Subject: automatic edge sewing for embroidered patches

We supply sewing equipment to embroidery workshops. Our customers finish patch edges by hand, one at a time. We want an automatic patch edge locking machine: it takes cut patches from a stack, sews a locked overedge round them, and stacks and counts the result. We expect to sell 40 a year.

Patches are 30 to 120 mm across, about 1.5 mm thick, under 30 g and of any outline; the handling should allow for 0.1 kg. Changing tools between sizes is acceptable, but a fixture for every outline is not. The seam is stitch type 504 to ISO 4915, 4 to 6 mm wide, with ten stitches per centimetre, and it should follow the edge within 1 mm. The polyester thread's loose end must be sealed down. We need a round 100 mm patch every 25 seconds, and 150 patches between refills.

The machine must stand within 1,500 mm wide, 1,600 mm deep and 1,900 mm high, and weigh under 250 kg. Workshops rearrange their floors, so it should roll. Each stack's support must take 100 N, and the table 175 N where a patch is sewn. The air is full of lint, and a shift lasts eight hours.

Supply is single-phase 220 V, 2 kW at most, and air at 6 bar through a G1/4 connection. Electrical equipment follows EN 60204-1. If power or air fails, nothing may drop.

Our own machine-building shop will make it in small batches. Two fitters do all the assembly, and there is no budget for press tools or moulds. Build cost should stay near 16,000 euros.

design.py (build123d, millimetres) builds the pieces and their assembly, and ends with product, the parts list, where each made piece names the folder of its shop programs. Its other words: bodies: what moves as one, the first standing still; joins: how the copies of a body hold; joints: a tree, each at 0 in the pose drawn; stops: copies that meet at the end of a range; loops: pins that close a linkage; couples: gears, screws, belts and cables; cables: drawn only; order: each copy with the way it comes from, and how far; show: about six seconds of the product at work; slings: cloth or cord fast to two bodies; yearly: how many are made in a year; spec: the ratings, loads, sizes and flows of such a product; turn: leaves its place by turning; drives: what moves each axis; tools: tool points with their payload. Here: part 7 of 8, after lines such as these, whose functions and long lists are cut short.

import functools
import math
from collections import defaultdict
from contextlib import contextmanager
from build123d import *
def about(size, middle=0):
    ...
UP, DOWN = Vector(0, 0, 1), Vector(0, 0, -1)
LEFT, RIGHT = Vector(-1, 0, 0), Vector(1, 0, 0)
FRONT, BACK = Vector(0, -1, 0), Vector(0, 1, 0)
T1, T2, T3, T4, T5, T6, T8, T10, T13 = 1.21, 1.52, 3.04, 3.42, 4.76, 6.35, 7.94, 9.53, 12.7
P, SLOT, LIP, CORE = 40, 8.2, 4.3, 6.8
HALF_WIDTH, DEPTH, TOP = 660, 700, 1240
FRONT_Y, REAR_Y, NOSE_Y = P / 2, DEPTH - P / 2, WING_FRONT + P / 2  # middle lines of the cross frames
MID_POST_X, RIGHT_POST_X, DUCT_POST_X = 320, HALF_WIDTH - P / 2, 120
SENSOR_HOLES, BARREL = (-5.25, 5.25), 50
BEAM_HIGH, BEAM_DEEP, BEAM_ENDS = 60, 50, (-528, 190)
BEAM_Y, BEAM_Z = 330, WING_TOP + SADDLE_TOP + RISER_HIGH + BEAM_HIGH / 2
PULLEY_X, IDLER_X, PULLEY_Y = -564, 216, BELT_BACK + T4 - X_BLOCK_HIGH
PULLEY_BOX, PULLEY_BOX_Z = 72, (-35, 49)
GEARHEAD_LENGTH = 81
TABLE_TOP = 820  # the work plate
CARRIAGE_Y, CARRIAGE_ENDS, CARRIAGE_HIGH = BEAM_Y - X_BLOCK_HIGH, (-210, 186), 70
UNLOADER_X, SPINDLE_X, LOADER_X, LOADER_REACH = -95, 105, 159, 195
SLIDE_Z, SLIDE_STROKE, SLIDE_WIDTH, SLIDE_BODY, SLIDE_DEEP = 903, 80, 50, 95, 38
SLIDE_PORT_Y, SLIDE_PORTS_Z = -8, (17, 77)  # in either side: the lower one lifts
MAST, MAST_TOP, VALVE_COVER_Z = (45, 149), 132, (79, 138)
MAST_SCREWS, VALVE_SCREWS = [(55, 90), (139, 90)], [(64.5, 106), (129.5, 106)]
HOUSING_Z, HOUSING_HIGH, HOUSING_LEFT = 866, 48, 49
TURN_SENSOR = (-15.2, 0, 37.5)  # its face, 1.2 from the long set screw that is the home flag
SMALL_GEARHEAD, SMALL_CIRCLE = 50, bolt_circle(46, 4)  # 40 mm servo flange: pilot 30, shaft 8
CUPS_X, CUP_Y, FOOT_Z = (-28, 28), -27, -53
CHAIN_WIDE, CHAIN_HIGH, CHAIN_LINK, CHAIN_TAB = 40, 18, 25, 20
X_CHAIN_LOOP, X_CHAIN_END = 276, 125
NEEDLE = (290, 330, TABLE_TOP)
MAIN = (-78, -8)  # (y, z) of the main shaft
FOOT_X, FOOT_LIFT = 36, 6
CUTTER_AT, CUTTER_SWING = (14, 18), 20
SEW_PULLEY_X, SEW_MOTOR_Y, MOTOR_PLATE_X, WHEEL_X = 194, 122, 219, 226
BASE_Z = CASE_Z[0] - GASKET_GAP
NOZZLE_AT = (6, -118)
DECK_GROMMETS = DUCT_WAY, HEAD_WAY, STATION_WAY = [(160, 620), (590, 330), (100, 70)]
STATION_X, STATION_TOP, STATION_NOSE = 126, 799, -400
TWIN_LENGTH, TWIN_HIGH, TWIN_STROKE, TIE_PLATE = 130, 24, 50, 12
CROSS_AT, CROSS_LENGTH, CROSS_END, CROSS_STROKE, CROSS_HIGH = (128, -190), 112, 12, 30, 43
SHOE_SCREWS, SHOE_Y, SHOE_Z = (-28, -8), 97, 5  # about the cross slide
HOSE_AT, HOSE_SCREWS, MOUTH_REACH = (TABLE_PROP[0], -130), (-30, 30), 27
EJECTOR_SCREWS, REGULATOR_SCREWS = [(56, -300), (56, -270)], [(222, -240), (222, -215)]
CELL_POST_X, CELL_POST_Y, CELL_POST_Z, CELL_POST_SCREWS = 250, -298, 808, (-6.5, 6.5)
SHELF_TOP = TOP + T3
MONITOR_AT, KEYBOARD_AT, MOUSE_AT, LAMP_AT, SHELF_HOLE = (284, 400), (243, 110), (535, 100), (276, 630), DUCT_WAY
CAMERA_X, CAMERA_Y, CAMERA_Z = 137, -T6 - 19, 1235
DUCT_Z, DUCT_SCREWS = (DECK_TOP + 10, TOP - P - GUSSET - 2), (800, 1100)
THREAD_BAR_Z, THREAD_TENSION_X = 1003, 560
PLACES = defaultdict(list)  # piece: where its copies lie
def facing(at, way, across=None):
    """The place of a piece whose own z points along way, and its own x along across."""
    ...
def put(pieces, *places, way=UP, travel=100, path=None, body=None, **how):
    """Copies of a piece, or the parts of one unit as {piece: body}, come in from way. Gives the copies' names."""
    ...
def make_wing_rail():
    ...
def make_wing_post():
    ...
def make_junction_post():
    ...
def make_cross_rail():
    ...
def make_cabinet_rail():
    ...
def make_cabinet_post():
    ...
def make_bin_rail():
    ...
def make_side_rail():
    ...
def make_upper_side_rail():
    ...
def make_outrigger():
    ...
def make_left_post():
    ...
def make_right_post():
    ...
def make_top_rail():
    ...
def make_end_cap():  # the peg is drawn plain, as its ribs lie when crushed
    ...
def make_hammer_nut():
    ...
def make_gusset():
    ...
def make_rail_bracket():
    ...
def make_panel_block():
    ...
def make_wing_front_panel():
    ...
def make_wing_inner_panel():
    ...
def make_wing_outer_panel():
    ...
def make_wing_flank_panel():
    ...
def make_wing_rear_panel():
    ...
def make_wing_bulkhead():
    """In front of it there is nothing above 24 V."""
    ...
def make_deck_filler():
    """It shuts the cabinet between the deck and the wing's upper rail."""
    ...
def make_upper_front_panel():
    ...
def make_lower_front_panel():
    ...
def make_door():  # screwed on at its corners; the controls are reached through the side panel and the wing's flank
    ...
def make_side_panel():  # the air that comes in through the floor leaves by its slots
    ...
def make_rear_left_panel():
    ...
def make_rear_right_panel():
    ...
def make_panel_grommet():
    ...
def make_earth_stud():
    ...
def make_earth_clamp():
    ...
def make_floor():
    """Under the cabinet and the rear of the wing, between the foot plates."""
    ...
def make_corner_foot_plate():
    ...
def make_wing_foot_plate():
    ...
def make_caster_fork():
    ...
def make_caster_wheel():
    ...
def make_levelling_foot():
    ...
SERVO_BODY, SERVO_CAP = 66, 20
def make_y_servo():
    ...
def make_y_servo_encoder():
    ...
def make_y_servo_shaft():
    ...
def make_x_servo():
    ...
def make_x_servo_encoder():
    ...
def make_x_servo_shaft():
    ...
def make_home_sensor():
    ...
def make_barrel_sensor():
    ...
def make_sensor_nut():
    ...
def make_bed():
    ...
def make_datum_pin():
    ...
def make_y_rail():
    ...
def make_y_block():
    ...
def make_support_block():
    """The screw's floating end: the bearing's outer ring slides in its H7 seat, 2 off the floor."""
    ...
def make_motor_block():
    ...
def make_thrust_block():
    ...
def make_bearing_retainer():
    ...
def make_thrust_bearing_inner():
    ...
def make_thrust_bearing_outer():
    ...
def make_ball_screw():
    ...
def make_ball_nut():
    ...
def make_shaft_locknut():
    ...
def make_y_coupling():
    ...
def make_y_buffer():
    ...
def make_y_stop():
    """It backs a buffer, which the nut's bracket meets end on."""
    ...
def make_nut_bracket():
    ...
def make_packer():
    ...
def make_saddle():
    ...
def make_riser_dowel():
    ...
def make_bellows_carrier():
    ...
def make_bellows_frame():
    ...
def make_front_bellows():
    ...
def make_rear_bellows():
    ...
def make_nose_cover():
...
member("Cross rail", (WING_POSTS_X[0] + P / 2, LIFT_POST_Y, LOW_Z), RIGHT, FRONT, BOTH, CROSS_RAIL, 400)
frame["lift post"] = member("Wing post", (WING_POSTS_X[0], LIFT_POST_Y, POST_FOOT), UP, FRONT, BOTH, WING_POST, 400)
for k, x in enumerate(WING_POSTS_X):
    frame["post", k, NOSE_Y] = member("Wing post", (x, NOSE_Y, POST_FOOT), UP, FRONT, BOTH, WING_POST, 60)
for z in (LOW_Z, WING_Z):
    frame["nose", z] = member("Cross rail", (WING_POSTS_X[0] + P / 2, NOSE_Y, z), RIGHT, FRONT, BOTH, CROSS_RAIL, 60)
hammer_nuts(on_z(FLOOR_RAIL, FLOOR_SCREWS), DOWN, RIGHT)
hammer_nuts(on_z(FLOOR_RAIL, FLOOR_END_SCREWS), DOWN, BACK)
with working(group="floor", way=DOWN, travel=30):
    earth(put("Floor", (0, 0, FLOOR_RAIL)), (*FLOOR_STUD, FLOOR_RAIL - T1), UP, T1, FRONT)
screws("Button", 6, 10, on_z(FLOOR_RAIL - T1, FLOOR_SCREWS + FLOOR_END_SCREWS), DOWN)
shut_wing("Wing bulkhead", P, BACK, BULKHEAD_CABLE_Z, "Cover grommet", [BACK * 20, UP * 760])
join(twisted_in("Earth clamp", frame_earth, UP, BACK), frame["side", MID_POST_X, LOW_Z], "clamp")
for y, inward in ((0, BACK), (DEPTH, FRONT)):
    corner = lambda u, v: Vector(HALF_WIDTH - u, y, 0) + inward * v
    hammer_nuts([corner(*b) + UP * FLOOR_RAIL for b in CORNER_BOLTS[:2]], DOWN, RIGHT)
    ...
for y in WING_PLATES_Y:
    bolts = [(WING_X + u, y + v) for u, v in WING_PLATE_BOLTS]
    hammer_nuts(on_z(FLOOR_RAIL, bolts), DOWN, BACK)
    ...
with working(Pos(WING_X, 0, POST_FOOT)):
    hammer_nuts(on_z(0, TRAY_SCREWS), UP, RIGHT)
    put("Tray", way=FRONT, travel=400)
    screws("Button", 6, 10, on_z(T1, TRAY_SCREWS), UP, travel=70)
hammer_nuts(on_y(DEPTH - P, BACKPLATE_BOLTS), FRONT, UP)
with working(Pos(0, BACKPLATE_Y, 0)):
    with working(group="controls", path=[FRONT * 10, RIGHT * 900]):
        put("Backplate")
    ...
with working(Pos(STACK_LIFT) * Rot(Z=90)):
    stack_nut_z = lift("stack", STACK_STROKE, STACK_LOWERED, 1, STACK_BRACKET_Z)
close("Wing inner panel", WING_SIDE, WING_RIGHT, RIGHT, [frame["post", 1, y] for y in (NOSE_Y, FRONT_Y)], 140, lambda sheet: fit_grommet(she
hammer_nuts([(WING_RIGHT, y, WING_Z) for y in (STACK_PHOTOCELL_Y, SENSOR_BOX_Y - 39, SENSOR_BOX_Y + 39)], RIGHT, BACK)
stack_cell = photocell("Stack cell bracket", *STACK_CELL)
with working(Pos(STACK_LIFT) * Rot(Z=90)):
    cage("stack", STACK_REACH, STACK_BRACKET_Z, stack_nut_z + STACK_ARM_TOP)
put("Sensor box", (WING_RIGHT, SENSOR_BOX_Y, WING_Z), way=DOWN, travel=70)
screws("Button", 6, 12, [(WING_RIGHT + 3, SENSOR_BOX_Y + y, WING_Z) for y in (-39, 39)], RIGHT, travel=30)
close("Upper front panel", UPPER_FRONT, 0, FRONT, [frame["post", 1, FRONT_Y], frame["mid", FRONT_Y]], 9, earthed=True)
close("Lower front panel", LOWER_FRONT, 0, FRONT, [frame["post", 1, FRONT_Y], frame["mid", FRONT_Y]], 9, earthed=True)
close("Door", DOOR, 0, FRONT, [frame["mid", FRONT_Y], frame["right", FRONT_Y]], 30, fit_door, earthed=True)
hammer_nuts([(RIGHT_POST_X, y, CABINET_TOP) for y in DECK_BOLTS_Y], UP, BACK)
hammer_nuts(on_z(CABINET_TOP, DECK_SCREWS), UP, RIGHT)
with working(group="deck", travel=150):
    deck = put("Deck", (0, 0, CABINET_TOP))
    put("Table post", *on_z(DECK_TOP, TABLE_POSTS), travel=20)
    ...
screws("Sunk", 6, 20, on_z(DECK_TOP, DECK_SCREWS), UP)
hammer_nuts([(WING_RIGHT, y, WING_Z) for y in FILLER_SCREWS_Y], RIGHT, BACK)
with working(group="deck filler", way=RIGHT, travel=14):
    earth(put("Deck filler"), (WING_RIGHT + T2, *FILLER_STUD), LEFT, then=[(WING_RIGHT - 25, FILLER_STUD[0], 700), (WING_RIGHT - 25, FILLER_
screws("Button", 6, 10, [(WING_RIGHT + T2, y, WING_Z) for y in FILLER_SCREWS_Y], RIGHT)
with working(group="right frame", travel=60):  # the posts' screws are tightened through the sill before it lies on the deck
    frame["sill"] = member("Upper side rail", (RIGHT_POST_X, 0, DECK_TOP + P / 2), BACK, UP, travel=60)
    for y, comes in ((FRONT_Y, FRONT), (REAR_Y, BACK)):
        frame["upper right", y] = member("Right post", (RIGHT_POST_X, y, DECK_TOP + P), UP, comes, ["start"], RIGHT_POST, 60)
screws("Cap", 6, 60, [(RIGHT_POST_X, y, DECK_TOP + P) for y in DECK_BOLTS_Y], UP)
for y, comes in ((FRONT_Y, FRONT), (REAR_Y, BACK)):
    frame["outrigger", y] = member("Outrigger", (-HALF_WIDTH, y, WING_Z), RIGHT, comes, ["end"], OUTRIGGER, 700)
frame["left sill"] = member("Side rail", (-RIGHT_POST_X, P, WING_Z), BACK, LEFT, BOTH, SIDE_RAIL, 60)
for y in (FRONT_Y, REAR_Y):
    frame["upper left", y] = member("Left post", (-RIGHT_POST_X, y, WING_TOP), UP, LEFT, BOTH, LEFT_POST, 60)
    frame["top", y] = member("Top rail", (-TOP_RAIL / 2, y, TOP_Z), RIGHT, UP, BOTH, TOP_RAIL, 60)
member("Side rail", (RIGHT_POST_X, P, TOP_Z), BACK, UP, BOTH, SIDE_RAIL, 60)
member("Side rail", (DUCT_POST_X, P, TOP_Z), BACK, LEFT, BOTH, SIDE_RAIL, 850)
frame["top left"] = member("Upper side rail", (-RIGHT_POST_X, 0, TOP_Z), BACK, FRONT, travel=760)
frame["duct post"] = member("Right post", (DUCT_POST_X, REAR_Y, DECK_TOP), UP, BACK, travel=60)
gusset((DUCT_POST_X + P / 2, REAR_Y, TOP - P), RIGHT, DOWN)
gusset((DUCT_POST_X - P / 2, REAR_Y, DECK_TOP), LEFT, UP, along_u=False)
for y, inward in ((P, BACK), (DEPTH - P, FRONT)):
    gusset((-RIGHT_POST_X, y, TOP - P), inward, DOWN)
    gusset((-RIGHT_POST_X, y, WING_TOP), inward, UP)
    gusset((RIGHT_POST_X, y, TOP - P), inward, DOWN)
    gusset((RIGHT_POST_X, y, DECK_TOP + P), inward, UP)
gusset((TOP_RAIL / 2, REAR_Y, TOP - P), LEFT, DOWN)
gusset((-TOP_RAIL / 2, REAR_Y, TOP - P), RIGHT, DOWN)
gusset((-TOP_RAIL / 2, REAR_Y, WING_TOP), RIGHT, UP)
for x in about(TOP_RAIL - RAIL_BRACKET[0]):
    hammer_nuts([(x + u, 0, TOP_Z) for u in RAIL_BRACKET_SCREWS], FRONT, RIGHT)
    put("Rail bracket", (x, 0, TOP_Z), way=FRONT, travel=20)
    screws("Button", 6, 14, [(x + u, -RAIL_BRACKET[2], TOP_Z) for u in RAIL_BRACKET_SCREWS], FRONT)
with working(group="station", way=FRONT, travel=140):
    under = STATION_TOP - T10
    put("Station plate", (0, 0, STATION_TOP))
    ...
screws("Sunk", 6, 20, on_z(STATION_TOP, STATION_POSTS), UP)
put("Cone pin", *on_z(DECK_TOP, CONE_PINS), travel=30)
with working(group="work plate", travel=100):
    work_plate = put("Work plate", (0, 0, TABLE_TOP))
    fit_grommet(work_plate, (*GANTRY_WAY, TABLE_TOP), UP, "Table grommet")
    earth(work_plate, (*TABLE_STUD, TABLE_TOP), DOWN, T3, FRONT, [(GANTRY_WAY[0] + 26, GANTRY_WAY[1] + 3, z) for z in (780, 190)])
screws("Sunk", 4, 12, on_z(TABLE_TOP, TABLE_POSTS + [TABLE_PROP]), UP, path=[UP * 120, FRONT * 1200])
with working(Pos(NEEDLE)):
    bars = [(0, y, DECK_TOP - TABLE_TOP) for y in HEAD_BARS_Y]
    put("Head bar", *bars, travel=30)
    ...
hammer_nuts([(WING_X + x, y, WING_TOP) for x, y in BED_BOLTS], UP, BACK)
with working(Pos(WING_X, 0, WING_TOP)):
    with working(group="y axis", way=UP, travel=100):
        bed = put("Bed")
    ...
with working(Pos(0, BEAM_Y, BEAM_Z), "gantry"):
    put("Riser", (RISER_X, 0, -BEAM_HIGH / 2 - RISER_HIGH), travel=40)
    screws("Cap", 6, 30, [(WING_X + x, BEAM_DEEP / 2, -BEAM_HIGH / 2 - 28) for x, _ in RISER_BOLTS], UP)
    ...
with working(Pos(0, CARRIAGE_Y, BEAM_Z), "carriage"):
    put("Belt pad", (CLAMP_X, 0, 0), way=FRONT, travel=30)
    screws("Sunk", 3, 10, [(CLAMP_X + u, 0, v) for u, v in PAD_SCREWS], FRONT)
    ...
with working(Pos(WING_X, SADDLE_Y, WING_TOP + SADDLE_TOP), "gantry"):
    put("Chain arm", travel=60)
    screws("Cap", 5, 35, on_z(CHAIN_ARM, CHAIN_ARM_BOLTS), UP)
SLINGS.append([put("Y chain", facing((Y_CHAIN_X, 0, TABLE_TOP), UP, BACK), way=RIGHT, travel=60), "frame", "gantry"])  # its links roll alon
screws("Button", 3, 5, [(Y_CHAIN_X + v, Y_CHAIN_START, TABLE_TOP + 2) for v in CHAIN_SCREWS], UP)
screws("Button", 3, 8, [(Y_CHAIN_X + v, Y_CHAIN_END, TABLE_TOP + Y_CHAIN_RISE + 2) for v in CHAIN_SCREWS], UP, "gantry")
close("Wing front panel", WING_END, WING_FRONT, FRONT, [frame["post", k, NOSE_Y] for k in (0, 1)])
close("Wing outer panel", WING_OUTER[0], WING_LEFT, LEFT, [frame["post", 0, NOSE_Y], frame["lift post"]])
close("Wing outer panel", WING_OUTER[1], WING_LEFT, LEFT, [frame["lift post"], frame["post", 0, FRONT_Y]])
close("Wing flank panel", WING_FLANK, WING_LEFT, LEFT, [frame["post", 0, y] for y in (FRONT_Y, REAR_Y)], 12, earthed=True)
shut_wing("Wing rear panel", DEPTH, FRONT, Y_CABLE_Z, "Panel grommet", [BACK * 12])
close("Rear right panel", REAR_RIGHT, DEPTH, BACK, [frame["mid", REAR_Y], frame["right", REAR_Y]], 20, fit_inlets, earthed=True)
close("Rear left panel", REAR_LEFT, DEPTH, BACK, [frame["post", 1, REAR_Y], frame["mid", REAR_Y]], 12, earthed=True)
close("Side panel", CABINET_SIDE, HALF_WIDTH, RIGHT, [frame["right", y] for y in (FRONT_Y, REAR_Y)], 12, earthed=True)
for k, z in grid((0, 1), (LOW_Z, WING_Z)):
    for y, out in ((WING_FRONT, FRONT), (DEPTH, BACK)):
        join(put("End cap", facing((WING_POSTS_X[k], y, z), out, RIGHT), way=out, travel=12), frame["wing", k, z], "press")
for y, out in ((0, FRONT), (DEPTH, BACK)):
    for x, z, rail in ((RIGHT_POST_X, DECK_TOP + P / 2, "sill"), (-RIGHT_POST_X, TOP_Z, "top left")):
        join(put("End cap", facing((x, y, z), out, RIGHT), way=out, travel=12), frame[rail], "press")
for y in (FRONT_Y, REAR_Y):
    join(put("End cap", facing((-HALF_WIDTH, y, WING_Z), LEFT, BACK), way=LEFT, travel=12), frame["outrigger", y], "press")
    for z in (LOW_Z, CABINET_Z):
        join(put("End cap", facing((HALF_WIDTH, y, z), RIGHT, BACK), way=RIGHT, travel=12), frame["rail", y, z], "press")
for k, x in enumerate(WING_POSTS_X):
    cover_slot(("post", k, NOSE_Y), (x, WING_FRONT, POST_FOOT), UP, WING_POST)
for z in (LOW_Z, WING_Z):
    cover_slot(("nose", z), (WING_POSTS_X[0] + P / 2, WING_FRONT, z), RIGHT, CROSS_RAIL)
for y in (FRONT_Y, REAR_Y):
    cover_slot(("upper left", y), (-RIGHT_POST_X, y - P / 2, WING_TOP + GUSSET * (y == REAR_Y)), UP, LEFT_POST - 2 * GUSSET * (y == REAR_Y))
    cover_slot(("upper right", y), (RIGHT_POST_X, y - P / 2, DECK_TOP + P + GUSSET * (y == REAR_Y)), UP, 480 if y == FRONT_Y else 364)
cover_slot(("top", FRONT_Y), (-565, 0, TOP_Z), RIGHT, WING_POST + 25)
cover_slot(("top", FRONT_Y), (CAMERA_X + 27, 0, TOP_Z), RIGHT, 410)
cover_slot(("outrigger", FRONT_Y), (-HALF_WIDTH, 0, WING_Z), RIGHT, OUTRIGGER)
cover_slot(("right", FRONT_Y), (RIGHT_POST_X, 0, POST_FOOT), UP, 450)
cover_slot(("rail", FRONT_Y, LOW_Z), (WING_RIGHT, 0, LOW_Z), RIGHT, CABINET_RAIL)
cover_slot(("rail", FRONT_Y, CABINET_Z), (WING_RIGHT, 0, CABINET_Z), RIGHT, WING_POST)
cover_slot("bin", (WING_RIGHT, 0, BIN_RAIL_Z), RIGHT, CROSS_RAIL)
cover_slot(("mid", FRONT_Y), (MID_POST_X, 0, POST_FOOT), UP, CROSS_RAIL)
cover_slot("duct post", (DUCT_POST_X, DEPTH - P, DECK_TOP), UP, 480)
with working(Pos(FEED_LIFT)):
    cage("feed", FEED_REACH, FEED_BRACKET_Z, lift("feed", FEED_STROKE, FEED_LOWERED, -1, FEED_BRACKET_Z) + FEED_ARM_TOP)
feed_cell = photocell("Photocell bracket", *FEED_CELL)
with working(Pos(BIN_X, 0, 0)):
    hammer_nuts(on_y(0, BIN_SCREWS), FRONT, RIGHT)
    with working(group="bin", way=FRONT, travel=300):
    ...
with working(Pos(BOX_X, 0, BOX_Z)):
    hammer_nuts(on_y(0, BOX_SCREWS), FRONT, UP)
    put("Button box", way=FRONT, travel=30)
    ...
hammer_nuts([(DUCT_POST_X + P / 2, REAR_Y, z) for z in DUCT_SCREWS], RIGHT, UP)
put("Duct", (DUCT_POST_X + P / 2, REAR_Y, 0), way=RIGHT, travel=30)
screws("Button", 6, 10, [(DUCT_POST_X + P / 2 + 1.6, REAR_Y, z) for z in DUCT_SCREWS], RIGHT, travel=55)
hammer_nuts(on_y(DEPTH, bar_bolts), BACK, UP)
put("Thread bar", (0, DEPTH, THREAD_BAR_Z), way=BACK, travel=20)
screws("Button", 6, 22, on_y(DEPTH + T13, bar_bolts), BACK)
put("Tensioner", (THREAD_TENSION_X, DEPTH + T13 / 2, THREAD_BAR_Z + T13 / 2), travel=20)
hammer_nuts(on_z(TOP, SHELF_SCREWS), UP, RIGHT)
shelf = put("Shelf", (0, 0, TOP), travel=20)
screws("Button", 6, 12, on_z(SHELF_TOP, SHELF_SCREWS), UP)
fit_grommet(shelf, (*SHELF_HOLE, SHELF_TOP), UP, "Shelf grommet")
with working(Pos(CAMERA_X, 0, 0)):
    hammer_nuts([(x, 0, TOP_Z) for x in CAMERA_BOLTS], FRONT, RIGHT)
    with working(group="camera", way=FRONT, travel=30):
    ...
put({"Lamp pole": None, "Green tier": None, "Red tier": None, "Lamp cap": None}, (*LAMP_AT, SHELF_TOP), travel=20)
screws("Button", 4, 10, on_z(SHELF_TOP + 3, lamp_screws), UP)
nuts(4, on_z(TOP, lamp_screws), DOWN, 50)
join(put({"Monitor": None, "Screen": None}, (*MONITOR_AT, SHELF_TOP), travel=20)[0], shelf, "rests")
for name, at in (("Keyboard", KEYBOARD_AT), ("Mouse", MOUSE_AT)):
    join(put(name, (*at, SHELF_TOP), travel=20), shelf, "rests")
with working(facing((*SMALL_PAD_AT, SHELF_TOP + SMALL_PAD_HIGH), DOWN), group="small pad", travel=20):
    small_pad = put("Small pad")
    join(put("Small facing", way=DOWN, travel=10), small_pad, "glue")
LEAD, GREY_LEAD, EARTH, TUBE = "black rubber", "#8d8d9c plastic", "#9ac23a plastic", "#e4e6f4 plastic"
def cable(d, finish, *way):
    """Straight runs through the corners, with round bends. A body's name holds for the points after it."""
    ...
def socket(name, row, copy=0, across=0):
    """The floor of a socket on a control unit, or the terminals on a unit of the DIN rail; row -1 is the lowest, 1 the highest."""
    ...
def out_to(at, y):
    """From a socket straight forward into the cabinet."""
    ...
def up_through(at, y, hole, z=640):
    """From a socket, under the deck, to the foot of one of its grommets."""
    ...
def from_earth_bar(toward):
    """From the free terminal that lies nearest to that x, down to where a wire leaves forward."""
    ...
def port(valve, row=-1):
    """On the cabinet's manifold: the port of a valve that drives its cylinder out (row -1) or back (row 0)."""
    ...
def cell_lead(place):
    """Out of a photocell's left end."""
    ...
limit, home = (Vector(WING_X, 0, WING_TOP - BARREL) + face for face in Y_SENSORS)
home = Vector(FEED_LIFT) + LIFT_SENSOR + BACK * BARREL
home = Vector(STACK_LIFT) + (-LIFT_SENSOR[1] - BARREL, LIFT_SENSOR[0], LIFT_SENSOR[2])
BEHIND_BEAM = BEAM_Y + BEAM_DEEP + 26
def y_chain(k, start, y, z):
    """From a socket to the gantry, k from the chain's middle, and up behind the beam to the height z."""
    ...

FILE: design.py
def both_chains(k, start, y, z, lane, hole):
    """On along the beam and round the X chain, lane from its middle, to that spot over the valve cover's grommet."""
    x, lane_y, low, rise = -490 + lane, BEAM_Y + X_CHAIN_ANCHOR[1] + lane, BEAM_Z + (BEAM_HIGH + CHAIN_HIGH) / 2, VALVE_COVER_Z[1] - BEAM_HIGH / 2
    bow = [(u, lane_y, v) for u, v in (polar(rise / 2 / math.cos(math.pi / 8), a, (X_CHAIN_LOOP, low + rise / 2)) for a in (-67.5, -22.5, 22.5, 67.5))]
    return (*y_chain(k, start, y, z), (x + 90, BEHIND_BEAM, z), (x, BEHIND_BEAM, low), (x, lane_y, low), *bow[:2], "carriage", *bow[2:],
            (X_CHAIN_END + 10, lane_y, low + rise), (*hole, low + rise))


x_socket = Vector(PULLEY_X, BEAM_Y + PULLEY_Y + 38, BEAM_Z + PULLEY_BOX_Z[1] + GEARHEAD_LENGTH + SERVO_BODY + SERVO_CAP / 2)
for d, k, z, side in ((5.5, -3.2, 976, -4), (6.5, 4, 983, 4)):
    end = x_socket + RIGHT * side
    cable(d, LEAD, *y_chain(k, socket("Servo drive", 1, 1, 2 * side), 470 + side, z), (-200, BEHIND_BEAM + 7, z), (end.X, BEHIND_BEAM + 7, z), (end.X, 430, end.Z), end)
turn_socket = Vector(SPINDLE_X - 28, pad_point[1], HOUSING_Z + HOUSING_HIGH + SMALL_GEARHEAD + 77)
for d, k, z, lane, hole, x, side in ((5.5, 15.3, 994, 5.5, (85, 363.5), 68.5, -3.2), (6, 22.5, 1001, 12.5, (79, 362), 62, 3.2)):
    end = turn_socket + BACK * side
    cable(d, LEAD, *both_chains(k, socket("Servo drive", 1, 2, 2 * side), 452 + side, z, lane, hole), (hole[0] - 2, 367, 1075), (x, 370, 1033), (x, 285, 1033),
          (45, end.Y + 18, 985), (0, end.Y + 8, 990), "press", (8, end.Y, end.Z + 6), end)
terminal, foot = from_earth_bar(0)
cable(2.5, EARTH, terminal, *both_chains(10, foot, 425, 989, 0.3, (88, 359)), (88, 370, 1075), (73, 363, 1029), (73, 285, 1029), (50, 268, 975), "press", (62, turn_socket.Y, 957), (SPINDLE_X - 21, turn_socket.Y, 957))
terminal, foot = from_earth_bar(0)
cable(2.5, EARTH, terminal, *y_chain(-22, foot, 415, beam_earth[0].Z), *beam_earth[::-1])
valves_top = BEAM_Z + VALVE_SCREWS[0][1] + 22
cable(5, GREY_LEAD, *both_chains(-17, socket("IO board", 1, across=-20), 440, 962, -12.2, (97, 348.5)), (74, 348.5, valves_top))
cable(6, TUBE, *both_chains(-10.2, socket("Air unit", 0, across=-8), 432, 969, -5.2, (97, 354.5)), (74, 354.5, valves_top))
home, limit = (Vector(x, BEAM_Y + X_SENSOR_Y + 12, BEAM_Z - BEAM_HIGH / 2 - 9) for x in X_SENSORS_X)
fork = (-200, BEHIND_BEAM, 950)
cable(3, GREY_LEAD, *y_chain(-26, socket("IO board", -1, across=20), 430, fork[2]), fork, (home.X, BEHIND_BEAM, fork[2]), (home.X, 390, home.Z), home)
cable(3, GREY_LEAD, "gantry", *out_to(limit, 397), (0, 397, 945), (-150, 397, 945), fork)

# On the carriage
port_z, slide_y, (left_port, right_port) = BEAM_Z + VALVE_SCREWS[0][1], CARRIAGE_Y - T10 + SLIDE_PORT_Y, (64, 130)


def slide_port(x, y, side, lifting):
    """The last corners of a tube to a tool's slide: to its check valve, or to the port that lowers it."""
    z, face = SLIDE_Z + SLIDE_PORTS_Z[not lifting], SLIDE_WIDTH / 2 + CHECK_VALVE * lifting
    return (x + side * (face + 28), y, SLIDE_Z + 110), (x + side * (face + 28), y, z), (x + side * face, y, z)


for k, lifting in ((-3, True), (3, False)):
    cable(4, TUBE, "carriage", (left_port, 329, port_z + 4.5 * k), (25, 329, port_z + 4.5 * k), (-41, 322 + k, 1069), (-104, 322 + k, 1052 - k), *slide_port(UNLOADER_X, slide_y, -1, lifting))
    cable(4, TUBE, "carriage", (right_port, 329, port_z + 4.5 * k), (170, 329, port_z + 4.5 * k), (178 + k, 250, 1050), *slide_port(LOADER_X, slide_y - LOADER_REACH, 1, lifting))
    cable(4, TUBE, "carriage", (100 + 3 * k, 329, port_z - 18), (100 + 3 * k, 340, 1029 + k), (64 + k, 352, 1025), (64 + k, 280, 1025), (34, 285, 1005), *slide_port(SPINDLE_X, slide_y, -1, lifting)[1:])
for x, y, side in ((UNLOADER_X, slide_y, -1), (SPINDLE_X, slide_y, -1), (LOADER_X, slide_y - LOADER_REACH, 1)):  # each check valve's pilot
    cable(4, TUBE, "carriage", *[(x + side * (SLIDE_WIDTH + CHECK_VALVE) / 2, y, SLIDE_Z + z) for z in (SLIDE_PORTS_Z[1], SLIDE_PORTS_Z[0] + 7)])
cup_z, cup_y = SLIDE_Z + FOOT_Z + 27, CARRIAGE_Y - T10 - SLIDE_DEEP + CUP_Y
unloader_y, loader_y = Vector(-41, 222, 1069), Vector(55, 195, 1063)
for k, (at, way) in enumerate(((unloader_y, LEFT), (loader_y, RIGHT))):
    put("Y union", facing(at, way, UP), travel=20, body="carriage")
    cable(4, TUBE, "carriage", (70, 338, port_z - 6 * k), (14 + 6 * k, 338, port_z - 6 * k), (10, at.Y, at.Z), at - way * 2)
for k, (x, v) in enumerate(zip(CUPS_X, Y_OUTLETS[::-1])):
    cable(4, TUBE, "carriage", *[unloader_y + (-reach, 0, v) for reach in (2, 40)], (-112 + 5 * k, 235, 1030), "unloader", (-130 + 5 * k, 240, 975), (UNLOADER_X + x, cup_y, 930), (UNLOADER_X + x, cup_y, cup_z))
    cable(4, TUBE, "carriage", *[loader_y + (reach, 0, v) for reach in (2, 30)], (150, 150, 1050 - 5 * k), (196, 120, 1035), "loader", (196, 55, 985), (LOADER_X + x, cup_y - LOADER_REACH, 925), (LOADER_X + x, cup_y - LOADER_REACH, cup_z))
home = Vector(SPINDLE_X - BARREL, turn_socket.Y, HOUSING_Z) + TURN_SENSOR
cable(3, GREY_LEAD, "press", home, home + LEFT * 24, (16, 275, 965), "carriage", (25, 290, 1040), (25, 345, 1085), (70, 345, 1085))

# Sewing head
sew_socket = Vector(NEEDLE) + (MOTOR_PLATE_X + T10 + 71, SEW_MOTOR_Y - 48, MAIN[1])
cable(10, LEAD, *up_through(socket("Servo drive", 1, 3), 450, HEAD_WAY), (*HEAD_WAY, sew_socket.Z), sew_socket)
terminal, foot = from_earth_bar(HEAD_WAY[0])
cable(2.5, EARTH, terminal, *up_through(foot, 435, (HEAD_WAY[0], HEAD_WAY[1] - 9)), (HEAD_WAY[0], HEAD_WAY[1] - 9, 770), (560, 370, 795), (560, NEEDLE[1] + SEW_MOTOR_Y - 40, 795))
for k, (valve, end) in enumerate((("foot", Vector(NEEDLE) + (FOOT_X, FOOT_FACE, 68)), ("cutter", Vector(NEEDLE) + (CUTTER_AT[0] + 3, CUTTER_AT[1] + 45, 3)))):
    x, y = DUCT_WAY[0] - 5 + 10 * k, DUCT_WAY[1] - 10
    cable(4, TUBE, *up_through(port(valve), 420, (x, y)), (x, y, 760), (326 - 5 * k, 530, 760), (326 - 5 * k, 490, end.Z), (326 - 5 * k, 440, end.Z), (end.X, 415, end.Z), end)
ejector = Vector(*EJECTOR_SCREWS[0], STATION_TOP - T10)
waste, intake, exhaust = Vector(NEEDLE) + (CUTTER_AT[0] + 0.5, CUTTER_AT[1] + 55, WASTE_Z), ejector + EJECTOR_INTAKE, ejector + EJECTOR_EXHAUST
cable(10, TUBE, *out_to(waste, 470), (waste.X, 470, 745), (0, 470, 745), (0, -110, 745), *out_to(intake, -190)[::-1])
cable(10, TUBE, *out_to(exhaust, -200), "suction", *[(HOSE_AT[0] - reach, HOSE_AT[1], HOSE_TOP - 15) for reach in (96, 22.5)])
nozzle = Vector(NEEDLE) + (NOZZLE_AT[0] - 7, NOZZLE_AT[1], BASE_Z + 6)
cable(4, TUBE, *up_through(port("nozzle"), 400, (STATION_WAY[0], STATION_WAY[1] + 9)), (STATION_WAY[0], STATION_WAY[1] + 9, nozzle.Z), (200, 150, nozzle.Z), (262, 170, nozzle.Z), (262, nozzle.Y, nozzle.Z), nozzle)


# Station
def to_station(k, start):
    """Through its grommet in two rows of five, and forward over the deck."""
    row, place = divmod(k, 5)
    x, y, z = STATION_WAY[0] - 9 + 4.5 * place, STATION_WAY[1] - 3 + 6 * row, 745 + 6 * row
    return *up_through(start, 390 - 6 * k, (x, y)), (x, y, z), (x - 6, -40, z)


twin_sides, upper_z, lower_z = about(60, STATION_X), STATION_TOP + TWIN_HIGH / 2, STATION_TOP - T10 - TWIN_HIGH / 2
cable(4, TUBE, *to_station(0, port("shuttle", 0)), (-5, -120, 760), (-12, -230, upper_z + 12), (60, -290, upper_z + 12), (twin_sides[0], -290, upper_z))
cable(4, TUBE, *to_station(5, port("shuttle")), (-10, -115, 765), (-14, -226, upper_z + 17), (56, -298, upper_z + 17), (60, -385, upper_z), (twin_sides[0], -385, upper_z))
cable(4, TUBE, *to_station(1, port("suction")), (80, -240, 745), (60, -385, 745), (60, -385, lower_z), (twin_sides[0], -385, lower_z))
cable(4, TUBE, *to_station(7, port("suction", 0)), (190, -45, 751), (190, -290, 745), (190, -290, lower_z), (twin_sides[1], -290, lower_z))
cross_ends = about(CROSS_LENGTH + 2 * CROSS_END, CROSS_AT[0])
cable(4, TUBE, *to_station(2, port("iron", 0)), (250, -50, 760), (255, -110, 850), "shuttle", (235, CROSS_AT[1], 866), (cross_ends[1], CROSS_AT[1], 866))
cable(4, TUBE, *to_station(6, port("iron")), (-16, -70, 770), (-14, -110, 850), "shuttle", (15, CROSS_AT[1], 866), (cross_ends[0], CROSS_AT[1], 866))
shoe = Vector(CROSS_AT[0] + TONGUE[0] + 3, CROSS_AT[1] + SHOE_Y, TABLE_TOP + 5.5)
cable(3, LEAD, *to_station(3, socket("Heater relay", -1)), (-8, -60, 770), (-8, -80, 835), "iron", shoe + LEFT * 45, shoe)
wrap_end = (245, -262, 816)  # the spiral wrap round the twin cylinders' reed switch leads
cable(3, GREY_LEAD, *to_station(8, socket("Motion controller", -1, across=28)), (256, -60, 751), (262, -200, 790), wrap_end)
cable(9, TUBE, wrap_end, (205, -385, upper_z), (twin_sides[1], -385, upper_z))
cable(4, TUBE, *to_station(4, port("conveyors")), (226, -45, 750), (226, -150, 771), (226, REGULATOR_SCREWS[0][1] + 33, 771))
cable(4, TUBE, (208, -222, 760), (170, -222, 748), (-12, -235, 748), *[ejector + (x, 10, -14) for x in (-72, -40)])
cable(4, TUBE, (208, -222, 768), (182, -220, 768), (200, -170, 770), "suction", (195, HOSE_AT[1], HOSE_TOP - 15), (HOSE_AT[0] + 22.5, HOSE_AT[1], HOSE_TOP - 15))
sag, drip = Vector(98, -250, 610), Vector(140, -150, 480)  # the water trap's drain
splice = sag + (drip - sag) / 4
cable(5, "#a9c8f4 plastic", (exhaust.X, ejector.Y - 22, exhaust.Z), (62, -362, 768), (97, -340, 735), sag, splice)
cable(5, "#a9c8f4 plastic", splice, drip, (150, -130, 420))
put("Tube union", facing(splice, drip - sag), way=LEFT, travel=20)
cable(3, LEAD, *cell_lead(feed_cell), (285, CELL_POST_Y - 6, CELL_POST_Z), (275, -255, 780), (260, -100, 740), (STATION_WAY[0] + 4, -10, 738), (STATION_WAY[0] + 4, STATION_WAY[1] - 9, 738),
      (STATION_WAY[0] + 4, STATION_WAY[1] - 9, 600), *out_to(socket("IO board", -1, across=30), 420)[::-1])


# Up the duct to the shelf
def to_shelf(k, start, z=SHELF_TOP + 24, behind=0):
    x, y, (low, top) = DUCT_WAY[0] + 4.6 * k, DUCT_WAY[1] + behind, DUCT_Z
    return *up_through(start, 520 - 6 * k, (x, y + 3), 650), (x, y + 3, low + 20), (x, REAR_Y + behind, low + 20), (x, REAR_Y + behind, top - 16), (x, y, top - 16), (x, y, z)


cable(4.5, LEAD, *to_shelf(2, socket("Motion controller", 0)), (215, 600, SHELF_TOP + 12), (LAMP_AT[0] - 12, LAMP_AT[1], SHELF_TOP + 12))
cable(4.5, LEAD, *to_shelf(1, socket("Computer", 1, across=-40)), (MONITOR_AT[0] - 60, 520, SHELF_TOP + 75), (MONITOR_AT[0] - 60, MONITOR_AT[1] + 34, SHELF_TOP + 75))
cable(5.5, LEAD, *to_shelf(0, socket("Mains filter", 0, across=9), SHELF_TOP + 32, 6), (MONITOR_AT[0] - 80, 520, SHELF_TOP + 75), (MONITOR_AT[0] - 80, MONITOR_AT[1] + 34, SHELF_TOP + 75))
cable(4.5, LEAD, *to_shelf(0, socket("Computer", 1, across=-20)), (150, 520, SHELF_TOP + 8), (150, KEYBOARD_AT[1] + 68, SHELF_TOP + 8))

cable(3, LEAD, (KEYBOARD_AT[0] + 180, KEYBOARD_AT[1] + 68, SHELF_TOP + 6), (KEYBOARD_AT[0] + 180, 220, SHELF_TOP + 3), (470, 220, SHELF_TOP + 3), (470, MOUSE_AT[1], SHELF_TOP + 4), (MOUSE_AT[0] - 38, MOUSE_AT[1], SHELF_TOP + 4))
plug = Vector(CAMERA_X, CAMERA_Y, CAMERA_Z + 62)
cable(4.5, LEAD, *to_shelf(-1, socket("Computer", 1)), (110, 520, SHELF_TOP + 8), (110, 230, SHELF_TOP + 8), (118, 60, plug.Z + 42), (CAMERA_X, CAMERA_Y, plug.Z + 42), plug)
cable(3, LEAD, *to_shelf(-2, socket("Motion controller", 0, across=15), TOP - P - 12), (175, 300, TOP - P - 12), (175, 80, TOP - P - 8), (CAMERA_X + 30, 26, TOP - P - 7))
cable(2, GREY_LEAD, (DUCT_POST_X + P, DEPTH - 2, THREAD_BAR_Z + 40), (RIGHT_POST_X - P / 2, DEPTH - 2, THREAD_BAR_Z + 40))  # the line that the threads hang on


if __name__ == "__main__":
    assembly = Compound(children=[
        *[place * make_cabinet_post() for place in PLACES["Cabinet post"]],  # Cabinet post
        *[place * make_bin_rail() for place in PLACES["Bin rail"]],  # Bin rail
        *[place * make_cabinet_rail() for place in PLACES["Cabinet rail"]],  # Cabinet rail
        *[place * make_junction_post() for place in PLACES["Junction post"]],  # Junction post
        *[place * make_cross_rail() for place in PLACES["Cross rail"]],  # Cross rail
        *[place * make_side_rail() for place in PLACES["Side rail"]],  # Side rail
        *[place * make_wing_rail() for place in PLACES["Wing rail"]],  # Wing rail
        *[place * make_wing_post() for place in PLACES["Wing post"]],  # Wing post
        *[place * make_hammer_nut() for place in PLACES["Hammer nut"]],  # Hammer nut
        *[place * make_floor() for place in PLACES["Floor"]],  # Floor
        *[place * make_earth_stud() for place in PLACES["Earth stud"]],  # Earth stud
        *[place * make_earth_washer() for place in PLACES["Earth washer"]],  # Earth washer
        *[place * make_earth_lug() for place in PLACES["Earth lug"]],  # Earth lug
        *[place * make_wing_bulkhead() for place in PLACES["Wing bulkhead"]],  # Wing bulkhead
        *[place * make_cover_grommet() for place in PLACES["Cover grommet"]],  # Cover grommet
        *[place * make_earth_clamp() for place in PLACES["Earth clamp"]],  # Earth clamp
        *[place * make_corner_foot_plate() for place in PLACES["Corner foot plate"]],  # Corner foot plate
        *[place * make_caster_fork() for place in PLACES["Caster fork"]],  # Caster fork
        *[place * make_caster_wheel() for place in PLACES["Caster wheel"]],  # Caster wheel
        *[place * make_levelling_foot() for place in PLACES["Levelling foot"]],  # Levelling foot
        *[place * make_wing_foot_plate() for place in PLACES["Wing foot plate"]],  # Wing foot plate
        *[place * make_tray() for place in PLACES["Tray"]],  # Tray
        *[place * make_backplate() for place in PLACES["Backplate"]],  # Backplate
        *[place * make_servo_drive() for place in PLACES["Servo drive"]],  # Servo drive
        *[place * make_stepper_driver() for place in PLACES["Stepper driver"]],  # Stepper driver
        *[place * make_power_supply() for place in PLACES["Power supply"]],  # Power supply
        *[place * make_computer() for place in PLACES["Computer"]],  # Computer
        *[place * make_motion_controller() for place in PLACES["Motion controller"]],  # Motion controller
        *[place * make_air_unit() for place in PLACES["Air unit"]],  # Air unit
        *[place * make_mains_filter() for place in PLACES["Mains filter"]],  # Mains filter
        *[place * make_din_rail() for place in PLACES["DIN rail"]],  # DIN rail
        *[place * make_breaker() for place in PLACES["Breaker"]],  # Breaker
        *[place * make_contactor() for place in PLACES["Contactor"]],  # Contactor
        *[place * make_safety_relay() for place in PLACES["Safety relay"]],  # Safety relay
        *[place * make_heater_relay() for place in PLACES["Heater relay"]],  # Heater relay
        *[place * make_terminals() for place in PLACES["Terminals"]],  # Terminals
        *[place * make_cabinet_valves() for place in PLACES["Cabinet valves"]],  # Cabinet valves
        *[place * make_earth_bar() for place in PLACES["Earth bar"]],  # Earth bar
        *[place * make_board_post() for place in PLACES["Board post"]],  # Board post
        *[place * make_io_board() for place in PLACES["IO board"]],  # IO board
        *[place * make_stack_upright() for place in PLACES["Stack upright"]],  # Stack upright
        *[place * make_stack_rail() for place in PLACES["Stack rail"]],  # Stack rail
        *[place * make_stack_bracket() for place in PLACES["Stack bracket"]],  # Stack bracket
        *[place * make_lift_stay() for place in PLACES["Lift stay"]],  # Lift stay
        *[place * make_stepper_plate() for place in PLACES["Stepper plate"]],  # Stepper plate
        *[place * make_mini_block() for place in PLACES["Mini block"]],  # Mini block
        *[place * make_lift_block() for place in PLACES["Lift block"]],  # Lift block
        *[place * make_lift_coupling() for place in PLACES["Lift coupling"]],  # Lift coupling
        *[place * make_stack_screw() for place in PLACES["Stack screw"]],  # Stack screw
        *[place * make_lift_nut() for place in PLACES["Lift nut"]],  # Lift nut
        *[place * make_stepper() for place in PLACES["Stepper"]],  # Stepper
        *[place * make_stepper_shaft() for place in PLACES["Stepper shaft"]],  # Stepper shaft
        *[place * make_barrel_sensor() for place in PLACES["Barrel sensor"]],  # Barrel sensor
        *[place * make_sensor_nut() for place in PLACES["Sensor nut"]],  # Sensor nut
        *[place * make_stack_arm() for place in PLACES["Stack arm"]],  # Stack arm
        *[place * make_panel_block() for place in PLACES["Panel block"]],  # Panel block
        *[place * make_wing_inner_panel() for place in PLACES["Wing inner panel"]],  # Wing inner panel
        *[place * make_panel_grommet() for place in PLACES["Panel grommet"]],  # Panel grommet
        *[place * make_stack_cell_bracket() for place in PLACES["Stack cell bracket"]],  # Stack cell bracket
        *[place * make_photocell() for place in PLACES["Photocell"]],  # Photocell
        *[place * make_cage_disc() for place in PLACES["Cage disc"]],  # Cage disc
        *[place * make_stack_rod() for place in PLACES["Stack rod"]],  # Stack rod
        *[place * make_platform() for place in PLACES["Platform"]],  # Platform
        *[place * make_sensor_box() for place in PLACES["Sensor box"]],  # Sensor box
        *[place * make_upper_front_panel() for place in PLACES["Upper front panel"]],  # Upper front panel
        *[place * make_lower_front_panel() for place in PLACES["Lower front panel"]],  # Lower front panel
        *[place * make_door() for place in PLACES["Door"]],  # Door
        *[place * make_key_switch() for place in PLACES["Key switch"]],  # Key switch
        *[place * make_panel_nut() for place in PLACES["Panel nut"]],  # Panel nut
        *[place * make_door_pull() for place in PLACES["Door pull"]],  # Door pull
        *[place * make_deck() for place in PLACES["Deck"]],  # Deck
        *[place * make_table_post() for place in PLACES["Table post"]],  # Table post
        *[place * make_station_post() for place in PLACES["Station post"]],  # Station post
        *[place * make_grommet() for place in PLACES["Grommet"]],  # Grommet
        *[place * make_deck_grommet() for place in PLACES["Deck grommet"]],  # Deck grommet
        *[place * make_deck_filler() for place in PLACES["Deck filler"]],  # Deck filler
        *[place * make_upper_side_rail() for place in PLACES["Upper side rail"]],  # Upper side rail
        *[place * make_right_post() for place in PLACES["Right post"]],  # Right post
        *[place * make_outrigger() for place in PLACES["Outrigger"]],  # Outrigger
        *[place * make_left_post() for place in PLACES["Left post"]],  # Left post
        *[place * make_top_rail() for place in PLACES["Top rail"]],  # Top rail
        *[place * make_gusset() for place in PLACES["Gusset"]],  # Gusset
        *[place * make_rail_bracket() for place in PLACES["Rail bracket"]],  # Rail bracket
        *[place * make_station_plate() for place in PLACES["Station plate"]],  # Station plate
        *[place * make_ejector() for place in PLACES["Ejector"]],  # Ejector
        *[place * make_regulator() for place in PLACES["Regulator"]],  # Regulator
        *[place * make_gauge() for place in PLACES["Gauge"]],  # Gauge
        *[place * make_photocell_post() for place in PLACES["Photocell post"]],  # Photocell post
        *[place * make_twin_cylinder() for place in PLACES["Twin cylinder"]],  # Twin cylinder
        *[place * make_twin_rods() for place in PLACES["Twin rods"]],  # Twin rods
        *[place * make_hose_arm() for place in PLACES["Hose arm"]],  # Hose arm
        *[place * make_suction_nozzle() for place in PLACES["Suction nozzle"]],  # Suction nozzle
        *[place * make_suction_hose() for place in PLACES["Suction hose"]],  # Suction hose
        *[place * make_shuttle_rail() for place in PLACES["Shuttle rail"]],  # Shuttle rail
        *[place * make_shuttle_packer() for place in PLACES["Shuttle packer"]],  # Shuttle packer
        *[place * make_shuttle_driver() for place in PLACES["Shuttle driver"]],  # Shuttle driver
        *[place * make_shuttle_table() for place in PLACES["Shuttle table"]],  # Shuttle table
        *[place * make_cross_barrel() for place in PLACES["Cross barrel"]],  # Cross barrel
        *[place * make_cross_slider() for place in PLACES["Cross slider"]],  # Cross slider
        *[place * make_cross_end() for place in PLACES["Cross end"]],  # Cross end
        *[place * make_shoe_arm() for place in PLACES["Shoe arm"]],  # Shoe arm
        *[place * make_shoe_guard() for place in PLACES["Shoe guard"]],  # Shoe guard
        *[place * make_hot_shoe() for place in PLACES["Hot shoe"]],  # Hot shoe
        *[place * make_table_prop() for place in PLACES["Table prop"]],  # Table prop
        *[place * make_cone_pin() for place in PLACES["Cone pin"]],  # Cone pin
        *[place * make_work_plate() for place in PLACES["Work plate"]],  # Work plate
        *[place * make_table_grommet() for place in PLACES["Table grommet"]],  # Table grommet
        *[place * make_head_bar() for place in PLACES["Head bar"]],  # Head bar
        *[place * make_head_pad() for place in PLACES["Head pad"]],  # Head pad
        *[place * make_head_housing() for place in PLACES["Head housing"]],  # Head housing
        *[place * make_shaft_seal() for place in PLACES["Shaft seal"]],  # Shaft seal
        *[place * make_eccentric() for place in PLACES["Eccentric"]],  # Eccentric
        *[place * make_looper_rod() for place in PLACES["Looper rod"]],  # Looper rod
        *[place * make_counterweight() for place in PLACES["Counterweight"]],  # Counterweight
        *[place * make_ball_lever() for place in PLACES["Ball lever"]],  # Ball lever
        *[place * make_upper_ball_lever() for place in PLACES["Upper ball lever"]],  # Upper ball lever
        *[place * make_rod_bearing_inner() for place in PLACES["Rod bearing inner"]],  # Rod bearing inner
        *[place * make_rod_bearing_outer() for place in PLACES["Rod bearing outer"]],  # Rod bearing outer
        *[place * make_needle_rod() for place in PLACES["Needle rod"]],  # Needle rod
        *[place * make_main_shaft() for place in PLACES["Main shaft"]],  # Main shaft
        *[place * make_end_cover() for place in PLACES["End cover"]],  # End cover
        *[place * make_seal_cover() for place in PLACES["Seal cover"]],  # Seal cover
        *[place * make_main_seal() for place in PLACES["Main seal"]],  # Main seal
        *[place * make_needle_rocker() for place in PLACES["Needle rocker"]],  # Needle rocker
        *[place * make_wrist_pin() for place in PLACES["Wrist pin"]],  # Wrist pin
        *[place * make_rock_shaft() for place in PLACES["Rock shaft"]],  # Rock shaft
        *[place * make_cross_pin() for place in PLACES["Cross pin"]],  # Cross pin
        *[place * make_small_collar() for place in PLACES["Small collar"]],  # Small collar
        *[place * make_needle_arm() for place in PLACES["Needle arm"]],  # Needle arm
        *[place * make_needle() for place in PLACES["Needle"]],  # Needle
        *[place * make_thread_eye() for place in PLACES["Thread eye"]],  # Thread eye
        *[place * make_looper_shaft() for place in PLACES["Looper shaft"]],  # Looper shaft
        *[place * make_upper_looper_shaft() for place in PLACES["Upper looper shaft"]],  # Upper looper shaft
        *[place * make_looper_holder() for place in PLACES["Looper holder"]],  # Looper holder
        *[place * make_lower_looper() for place in PLACES["Lower looper"]],  # Lower looper
        *[place * make_upper_looper_lever() for place in PLACES["Upper looper lever"]],  # Upper looper lever
        *[place * make_pin_bush() for place in PLACES["Pin bush"]],  # Pin bush
        *[place * make_looper_bar() for place in PLACES["Looper bar"]],  # Looper bar
        *[place * make_swivel_guide() for place in PLACES["Swivel guide"]],  # Swivel guide
        *[place * make_oil_wick() for place in PLACES["Oil wick"]],  # Oil wick
        *[place * make_bar_pin() for place in PLACES["Bar pin"]],  # Bar pin
        *[place * make_upper_looper() for place in PLACES["Upper looper"]],  # Upper looper
        *[place * make_guard_spacer() for place in PLACES["Guard spacer"]],  # Guard spacer
        *[place * make_needle_guard() for place in PLACES["Needle guard"]],  # Needle guard
        *[place * make_head_gasket() for place in PLACES["Head gasket"]],  # Head gasket
        *[place * make_head_base() for place in PLACES["Head base"]],  # Head base
        *[place * make_needle_plate_post() for place in PLACES["Needle plate post"]],  # Needle plate post
        *[place * make_head_lid() for place in PLACES["Head lid"]],  # Head lid
        *[place * make_oil_filler() for place in PLACES["Oil filler"]],  # Oil filler
        *[place * make_thread_rail() for place in PLACES["Thread rail"]],  # Thread rail
        *[place * make_tensioner() for place in PLACES["Tensioner"]],  # Tensioner
        *[place * make_needle_plate() for place in PLACES["Needle plate"]],  # Needle plate
        *[place * make_cutter_body() for place in PLACES["Cutter body"]],  # Cutter body
        *[place * make_cutter_blade() for place in PLACES["Cutter blade"]],  # Cutter blade
        *[place * make_foot_cylinder() for place in PLACES["Foot cylinder"]],  # Foot cylinder
        *[place * make_foot_piston() for place in PLACES["Foot piston"]],  # Foot piston
        *[place * make_presser_foot() for place in PLACES["Presser foot"]],  # Presser foot
        *[place * make_looper_cover() for place in PLACES["Looper cover"]],  # Looper cover
        *[place * make_head_door() for place in PLACES["Head door"]],  # Head door
        *[place * make_guide_spacer() for place in PLACES["Guide spacer"]],  # Guide spacer
        *[place * make_thread_guide() for place in PLACES["Thread guide"]],  # Thread guide
        *[place * make_sight_glass() for place in PLACES["Sight glass"]],  # Sight glass
        *[place * make_name_plate() for place in PLACES["Name plate"]],  # Name plate
        *[place * make_sewing_motor_plate() for place in PLACES["Sewing motor plate"]],  # Sewing motor plate
        *[place * make_sewing_servo() for place in PLACES["Sewing servo"]],  # Sewing servo
        *[place * make_sewing_servo_encoder() for place in PLACES["Sewing servo encoder"]],  # Sewing servo encoder
        *[place * make_sewing_servo_shaft() for place in PLACES["Sewing servo shaft"]],  # Sewing servo shaft
        *[place * make_sewing_pulley() for place in PLACES["Sewing pulley"]],  # Sewing pulley
        *[place * make_sewing_belt() for place in PLACES["Sewing belt"]],  # Sewing belt
        *[place * make_belt_guard() for place in PLACES["Belt guard"]],  # Belt guard
        *[place * make_inner_guard() for place in PLACES["Inner guard"]],  # Inner guard
        *[place * make_slot_cover() for place in PLACES["Slot cover"]],  # Slot cover
        *[place * make_hand_wheel() for place in PLACES["Hand wheel"]],  # Hand wheel
        *[place * make_air_nozzle() for place in PLACES["Air nozzle"]],  # Air nozzle
        *[place * make_head_dowel() for place in PLACES["Head dowel"]],  # Head dowel
        *[place * make_bed() for place in PLACES["Bed"]],  # Bed
        *[place * make_datum_pin() for place in PLACES["Datum pin"]],  # Datum pin
        *[place * make_y_rail() for place in PLACES["Y rail"]],  # Y rail
        *[place * make_y_block() for place in PLACES["Y block"]],  # Y block
        *[place * make_y_stop() for place in PLACES["Y stop"]],  # Y stop
        *[place * make_y_buffer() for place in PLACES["Y buffer"]],  # Y buffer
        *[place * make_ball_screw() for place in PLACES["Ball screw"]],  # Ball screw
        *[place * make_ball_nut() for place in PLACES["Ball nut"]],  # Ball nut
        *[place * make_nut_bracket() for place in PLACES["Nut bracket"]],  # Nut bracket
        *[place * make_thrust_block() for place in PLACES["Thrust block"]],  # Thrust block
        *[place * make_thrust_bearing_inner() for place in PLACES["Thrust bearing inner"]],  # Thrust bearing inner
        *[place * make_thrust_bearing_outer() for place in PLACES["Thrust bearing outer"]],  # Thrust bearing outer
        *[place * make_bearing_retainer() for place in PLACES["Bearing retainer"]],  # Bearing retainer
        *[place * make_shaft_locknut() for place in PLACES["Shaft locknut"]],  # Shaft locknut
        *[place * make_y_coupling() for place in PLACES["Y coupling"]],  # Y coupling
        *[place * make_support_block() for place in PLACES["Support block"]],  # Support block
        *[place * make_motor_block() for place in PLACES["Motor block"]],  # Motor block
        *[place * make_y_servo() for place in PLACES["Y servo"]],  # Y servo
        *[place * make_y_servo_encoder() for place in PLACES["Y servo encoder"]],  # Y servo encoder
        *[place * make_y_servo_shaft() for place in PLACES["Y servo shaft"]],  # Y servo shaft
        *[place * make_packer() for place in PLACES["Packer"]],  # Packer
        *[place * make_saddle() for place in PLACES["Saddle"]],  # Saddle
        *[place * make_riser_dowel() for place in PLACES["Riser dowel"]],  # Riser dowel
        *[place * make_bellows_carrier() for place in PLACES["Bellows carrier"]],  # Bellows carrier

        *[place * make_front_bellows() for place in PLACES["Front bellows"]],  # Front bellows
        *[place * make_bellows_frame() for place in PLACES["Bellows frame"]],  # Bellows frame
        *[place * make_rear_bellows() for place in PLACES["Rear bellows"]],  # Rear bellows
        *[place * make_nose_cover() for place in PLACES["Nose cover"]],  # Nose cover
        *[place * make_riser() for place in PLACES["Riser"]],  # Riser
        *[place * make_beam() for place in PLACES["Beam"]],  # Beam
        *[place * make_home_sensor() for place in PLACES["Home sensor"]],  # Home sensor
        *[place * make_x_stop() for place in PLACES["X stop"]],  # X stop
        *[place * make_bumper() for place in PLACES["Bumper"]],  # Bumper
        *[place * make_x_rail() for place in PLACES["X rail"]],  # X rail
        *[place * make_x_block() for place in PLACES["X block"]],  # X block
        *[place * make_pulley_box() for place in PLACES["Pulley box"]],  # Pulley box
        *[place * make_x_gearhead() for place in PLACES["X gearhead"]],  # X gearhead
        *[place * make_x_gearhead_input() for place in PLACES["X gearhead input"]],  # X gearhead input
        *[place * make_x_gearhead_output() for place in PLACES["X gearhead output"]],  # X gearhead output
        *[place * make_drive_pulley() for place in PLACES["Drive pulley"]],  # Drive pulley
        *[place * make_pulley_stub() for place in PLACES["Pulley stub"]],  # Pulley stub
        *[place * make_x_servo() for place in PLACES["X servo"]],  # X servo
        *[place * make_x_servo_encoder() for place in PLACES["X servo encoder"]],  # X servo encoder
        *[place * make_x_servo_shaft() for place in PLACES["X servo shaft"]],  # X servo shaft
        *[place * make_back_plate() for place in PLACES["Back plate"]],  # Back plate
        *[place * make_idler_fork() for place in PLACES["Idler fork"]],  # Idler fork
        *[place * make_idler() for place in PLACES["Idler"]],  # Idler
        *[place * make_idler_spacer() for place in PLACES["Idler spacer"]],  # Idler spacer
        *[place * make_shim_ring() for place in PLACES["Shim ring"]],  # Shim ring
        *[place * make_idler_pin() for place in PLACES["Idler pin"]],  # Idler pin
        *[place * make_splice_plate() for place in PLACES["Splice plate"]],  # Splice plate
        *[place * make_belt_clamp() for place in PLACES["Belt clamp"]],  # Belt clamp
        *[place * make_x_belt() for place in PLACES["X belt"]],  # X belt
        *[place * make_belt_pad() for place in PLACES["Belt pad"]],  # Belt pad
        *[place * make_carriage_plate() for place in PLACES["Carriage plate"]],  # Carriage plate
        *[place * make_carriage_grommet() for place in PLACES["Carriage grommet"]],  # Carriage grommet
        *[place * make_x_flag() for place in PLACES["X flag"]],  # X flag
        *[place * make_slide_body() for place in PLACES["Slide body"]],  # Slide body
        *[place * make_slide_table() for place in PLACES["Slide table"]],  # Slide table
        *[place * make_check_valve() for place in PLACES["Check valve"]],  # Check valve
        *[place * make_picker_foot() for place in PLACES["Picker foot"]],  # Picker foot
        *[place * make_vacuum_cup() for place in PLACES["Vacuum cup"]],  # Vacuum cup
        *[place * make_cup_fitting() for place in PLACES["Cup fitting"]],  # Cup fitting
        *[place * make_spindle_housing() for place in PLACES["Spindle housing"]],  # Spindle housing
        *[place * make_turn_gearhead() for place in PLACES["Turn gearhead"]],  # Turn gearhead
        *[place * make_turn_gearhead_input() for place in PLACES["Turn gearhead input"]],  # Turn gearhead input
        *[place * make_turn_gearhead_output() for place in PLACES["Turn gearhead output"]],  # Turn gearhead output
        *[place * make_spindle() for place in PLACES["Spindle"]],  # Spindle
        *[place * make_turn_servo() for place in PLACES["Turn servo"]],  # Turn servo
        *[place * make_turn_servo_encoder() for place in PLACES["Turn servo encoder"]],  # Turn servo encoder
        *[place * make_turn_servo_shaft() for place in PLACES["Turn servo shaft"]],  # Turn servo shaft
        *[place * make_pad() for place in PLACES["Pad"]],  # Pad
        *[place * make_pad_facing() for place in PLACES["Pad facing"]],  # Pad facing
        *[place * make_loader_arm() for place in PLACES["Loader arm"]],  # Loader arm
        *[place * make_tool_valves() for place in PLACES["Tool valves"]],  # Tool valves
        *[place * make_valve_cover() for place in PLACES["Valve cover"]],  # Valve cover
        *[place * make_clinch_nut() for place in PLACES["Clinch nut"]],  # Clinch nut
        *[place * make_x_chain() for place in PLACES["X chain"]],  # X chain
        *[place * make_chain_arm() for place in PLACES["Chain arm"]],  # Chain arm
        *[place * make_y_chain() for place in PLACES["Y chain"]],  # Y chain
        *[place * make_wing_front_panel() for place in PLACES["Wing front panel"]],  # Wing front panel
        *[place * make_wing_outer_panel() for place in PLACES["Wing outer panel"]],  # Wing outer panel
        *[place * make_wing_flank_panel() for place in PLACES["Wing flank panel"]],  # Wing flank panel
        *[place * make_wing_rear_panel() for place in PLACES["Wing rear panel"]],  # Wing rear panel
        *[place * make_rear_right_panel() for place in PLACES["Rear right panel"]],  # Rear right panel
        *[place * make_mains_inlet() for place in PLACES["Mains inlet"]],  # Mains inlet
        *[place * make_air_inlet() for place in PLACES["Air inlet"]],  # Air inlet
        *[place * make_rear_left_panel() for place in PLACES["Rear left panel"]],  # Rear left panel
        *[place * make_side_panel() for place in PLACES["Side panel"]],  # Side panel
        *[place * make_end_cap() for place in PLACES["End cap"]],  # End cap
        *[place * make_feed_upright() for place in PLACES["Feed upright"]],  # Feed upright
        *[place * make_feed_rail() for place in PLACES["Feed rail"]],  # Feed rail
        *[place * make_feed_bracket() for place in PLACES["Feed bracket"]],  # Feed bracket
        *[place * make_feed_screw() for place in PLACES["Feed screw"]],  # Feed screw
        *[place * make_feed_arm() for place in PLACES["Feed arm"]],  # Feed arm
        *[place * make_feed_rod() for place in PLACES["Feed rod"]],  # Feed rod
        *[place * make_photocell_bracket() for place in PLACES["Photocell bracket"]],  # Photocell bracket
        *[place * make_bin() for place in PLACES["Bin"]],  # Bin
        *[place * make_bin_back() for place in PLACES["Bin back"]],  # Bin back
        *[place * make_bin_side() for place in PLACES["Bin side"]],  # Bin side
        *[place * make_hopper() for place in PLACES["Hopper"]],  # Hopper
        *[place * make_thumb_screw() for place in PLACES["Thumb screw"]],  # Thumb screw
        *[place * make_button_box() for place in PLACES["Button box"]],  # Button box
        *[place * make_button_lid() for place in PLACES["Button lid"]],  # Button lid
        *[place * make_start_button() for place in PLACES["Start button"]],  # Start button
        *[place * make_button_bezel() for place in PLACES["Button bezel"]],  # Button bezel
        *[place * make_button_nut() for place in PLACES["Button nut"]],  # Button nut
        *[place * make_stop_button() for place in PLACES["Stop button"]],  # Stop button
        *[place * make_jog_button() for place in PLACES["Jog button"]],  # Jog button
        *[place * make_duct() for place in PLACES["Duct"]],  # Duct
        *[place * make_thread_bar() for place in PLACES["Thread bar"]],  # Thread bar
        *[place * make_shelf() for place in PLACES["Shelf"]],  # Shelf
        *[place * make_shelf_grommet() for place in PLACES["Shelf grommet"]],  # Shelf grommet
        *[place * make_camera_plate() for place in PLACES["Camera plate"]],  # Camera plate
        *[place * make_camera() for place in PLACES["Camera"]],  # Camera
        *[place * make_lens() for place in PLACES["Lens"]],  # Lens
        *[place * make_ring_light() for place in PLACES["Ring light"]],  # Ring light
        *[place * make_lamp_pole() for place in PLACES["Lamp pole"]],  # Lamp pole
        *[place * make_green_tier() for place in PLACES["Green tier"]],  # Green tier
        *[place * make_red_tier() for place in PLACES["Red tier"]],  # Red tier
        *[place * make_lamp_cap() for place in PLACES["Lamp cap"]],  # Lamp cap
        *[place * make_monitor() for place in PLACES["Monitor"]],  # Monitor
        *[place * make_screen() for place in PLACES["Screen"]],  # Screen
        *[place * make_keyboard() for place in PLACES["Keyboard"]],  # Keyboard
        *[place * make_mouse() for place in PLACES["Mouse"]],  # Mouse
        *[place * make_small_pad() for place in PLACES["Small pad"]],  # Small pad
        *[place * make_small_facing() for place in PLACES["Small facing"]],  # Small facing
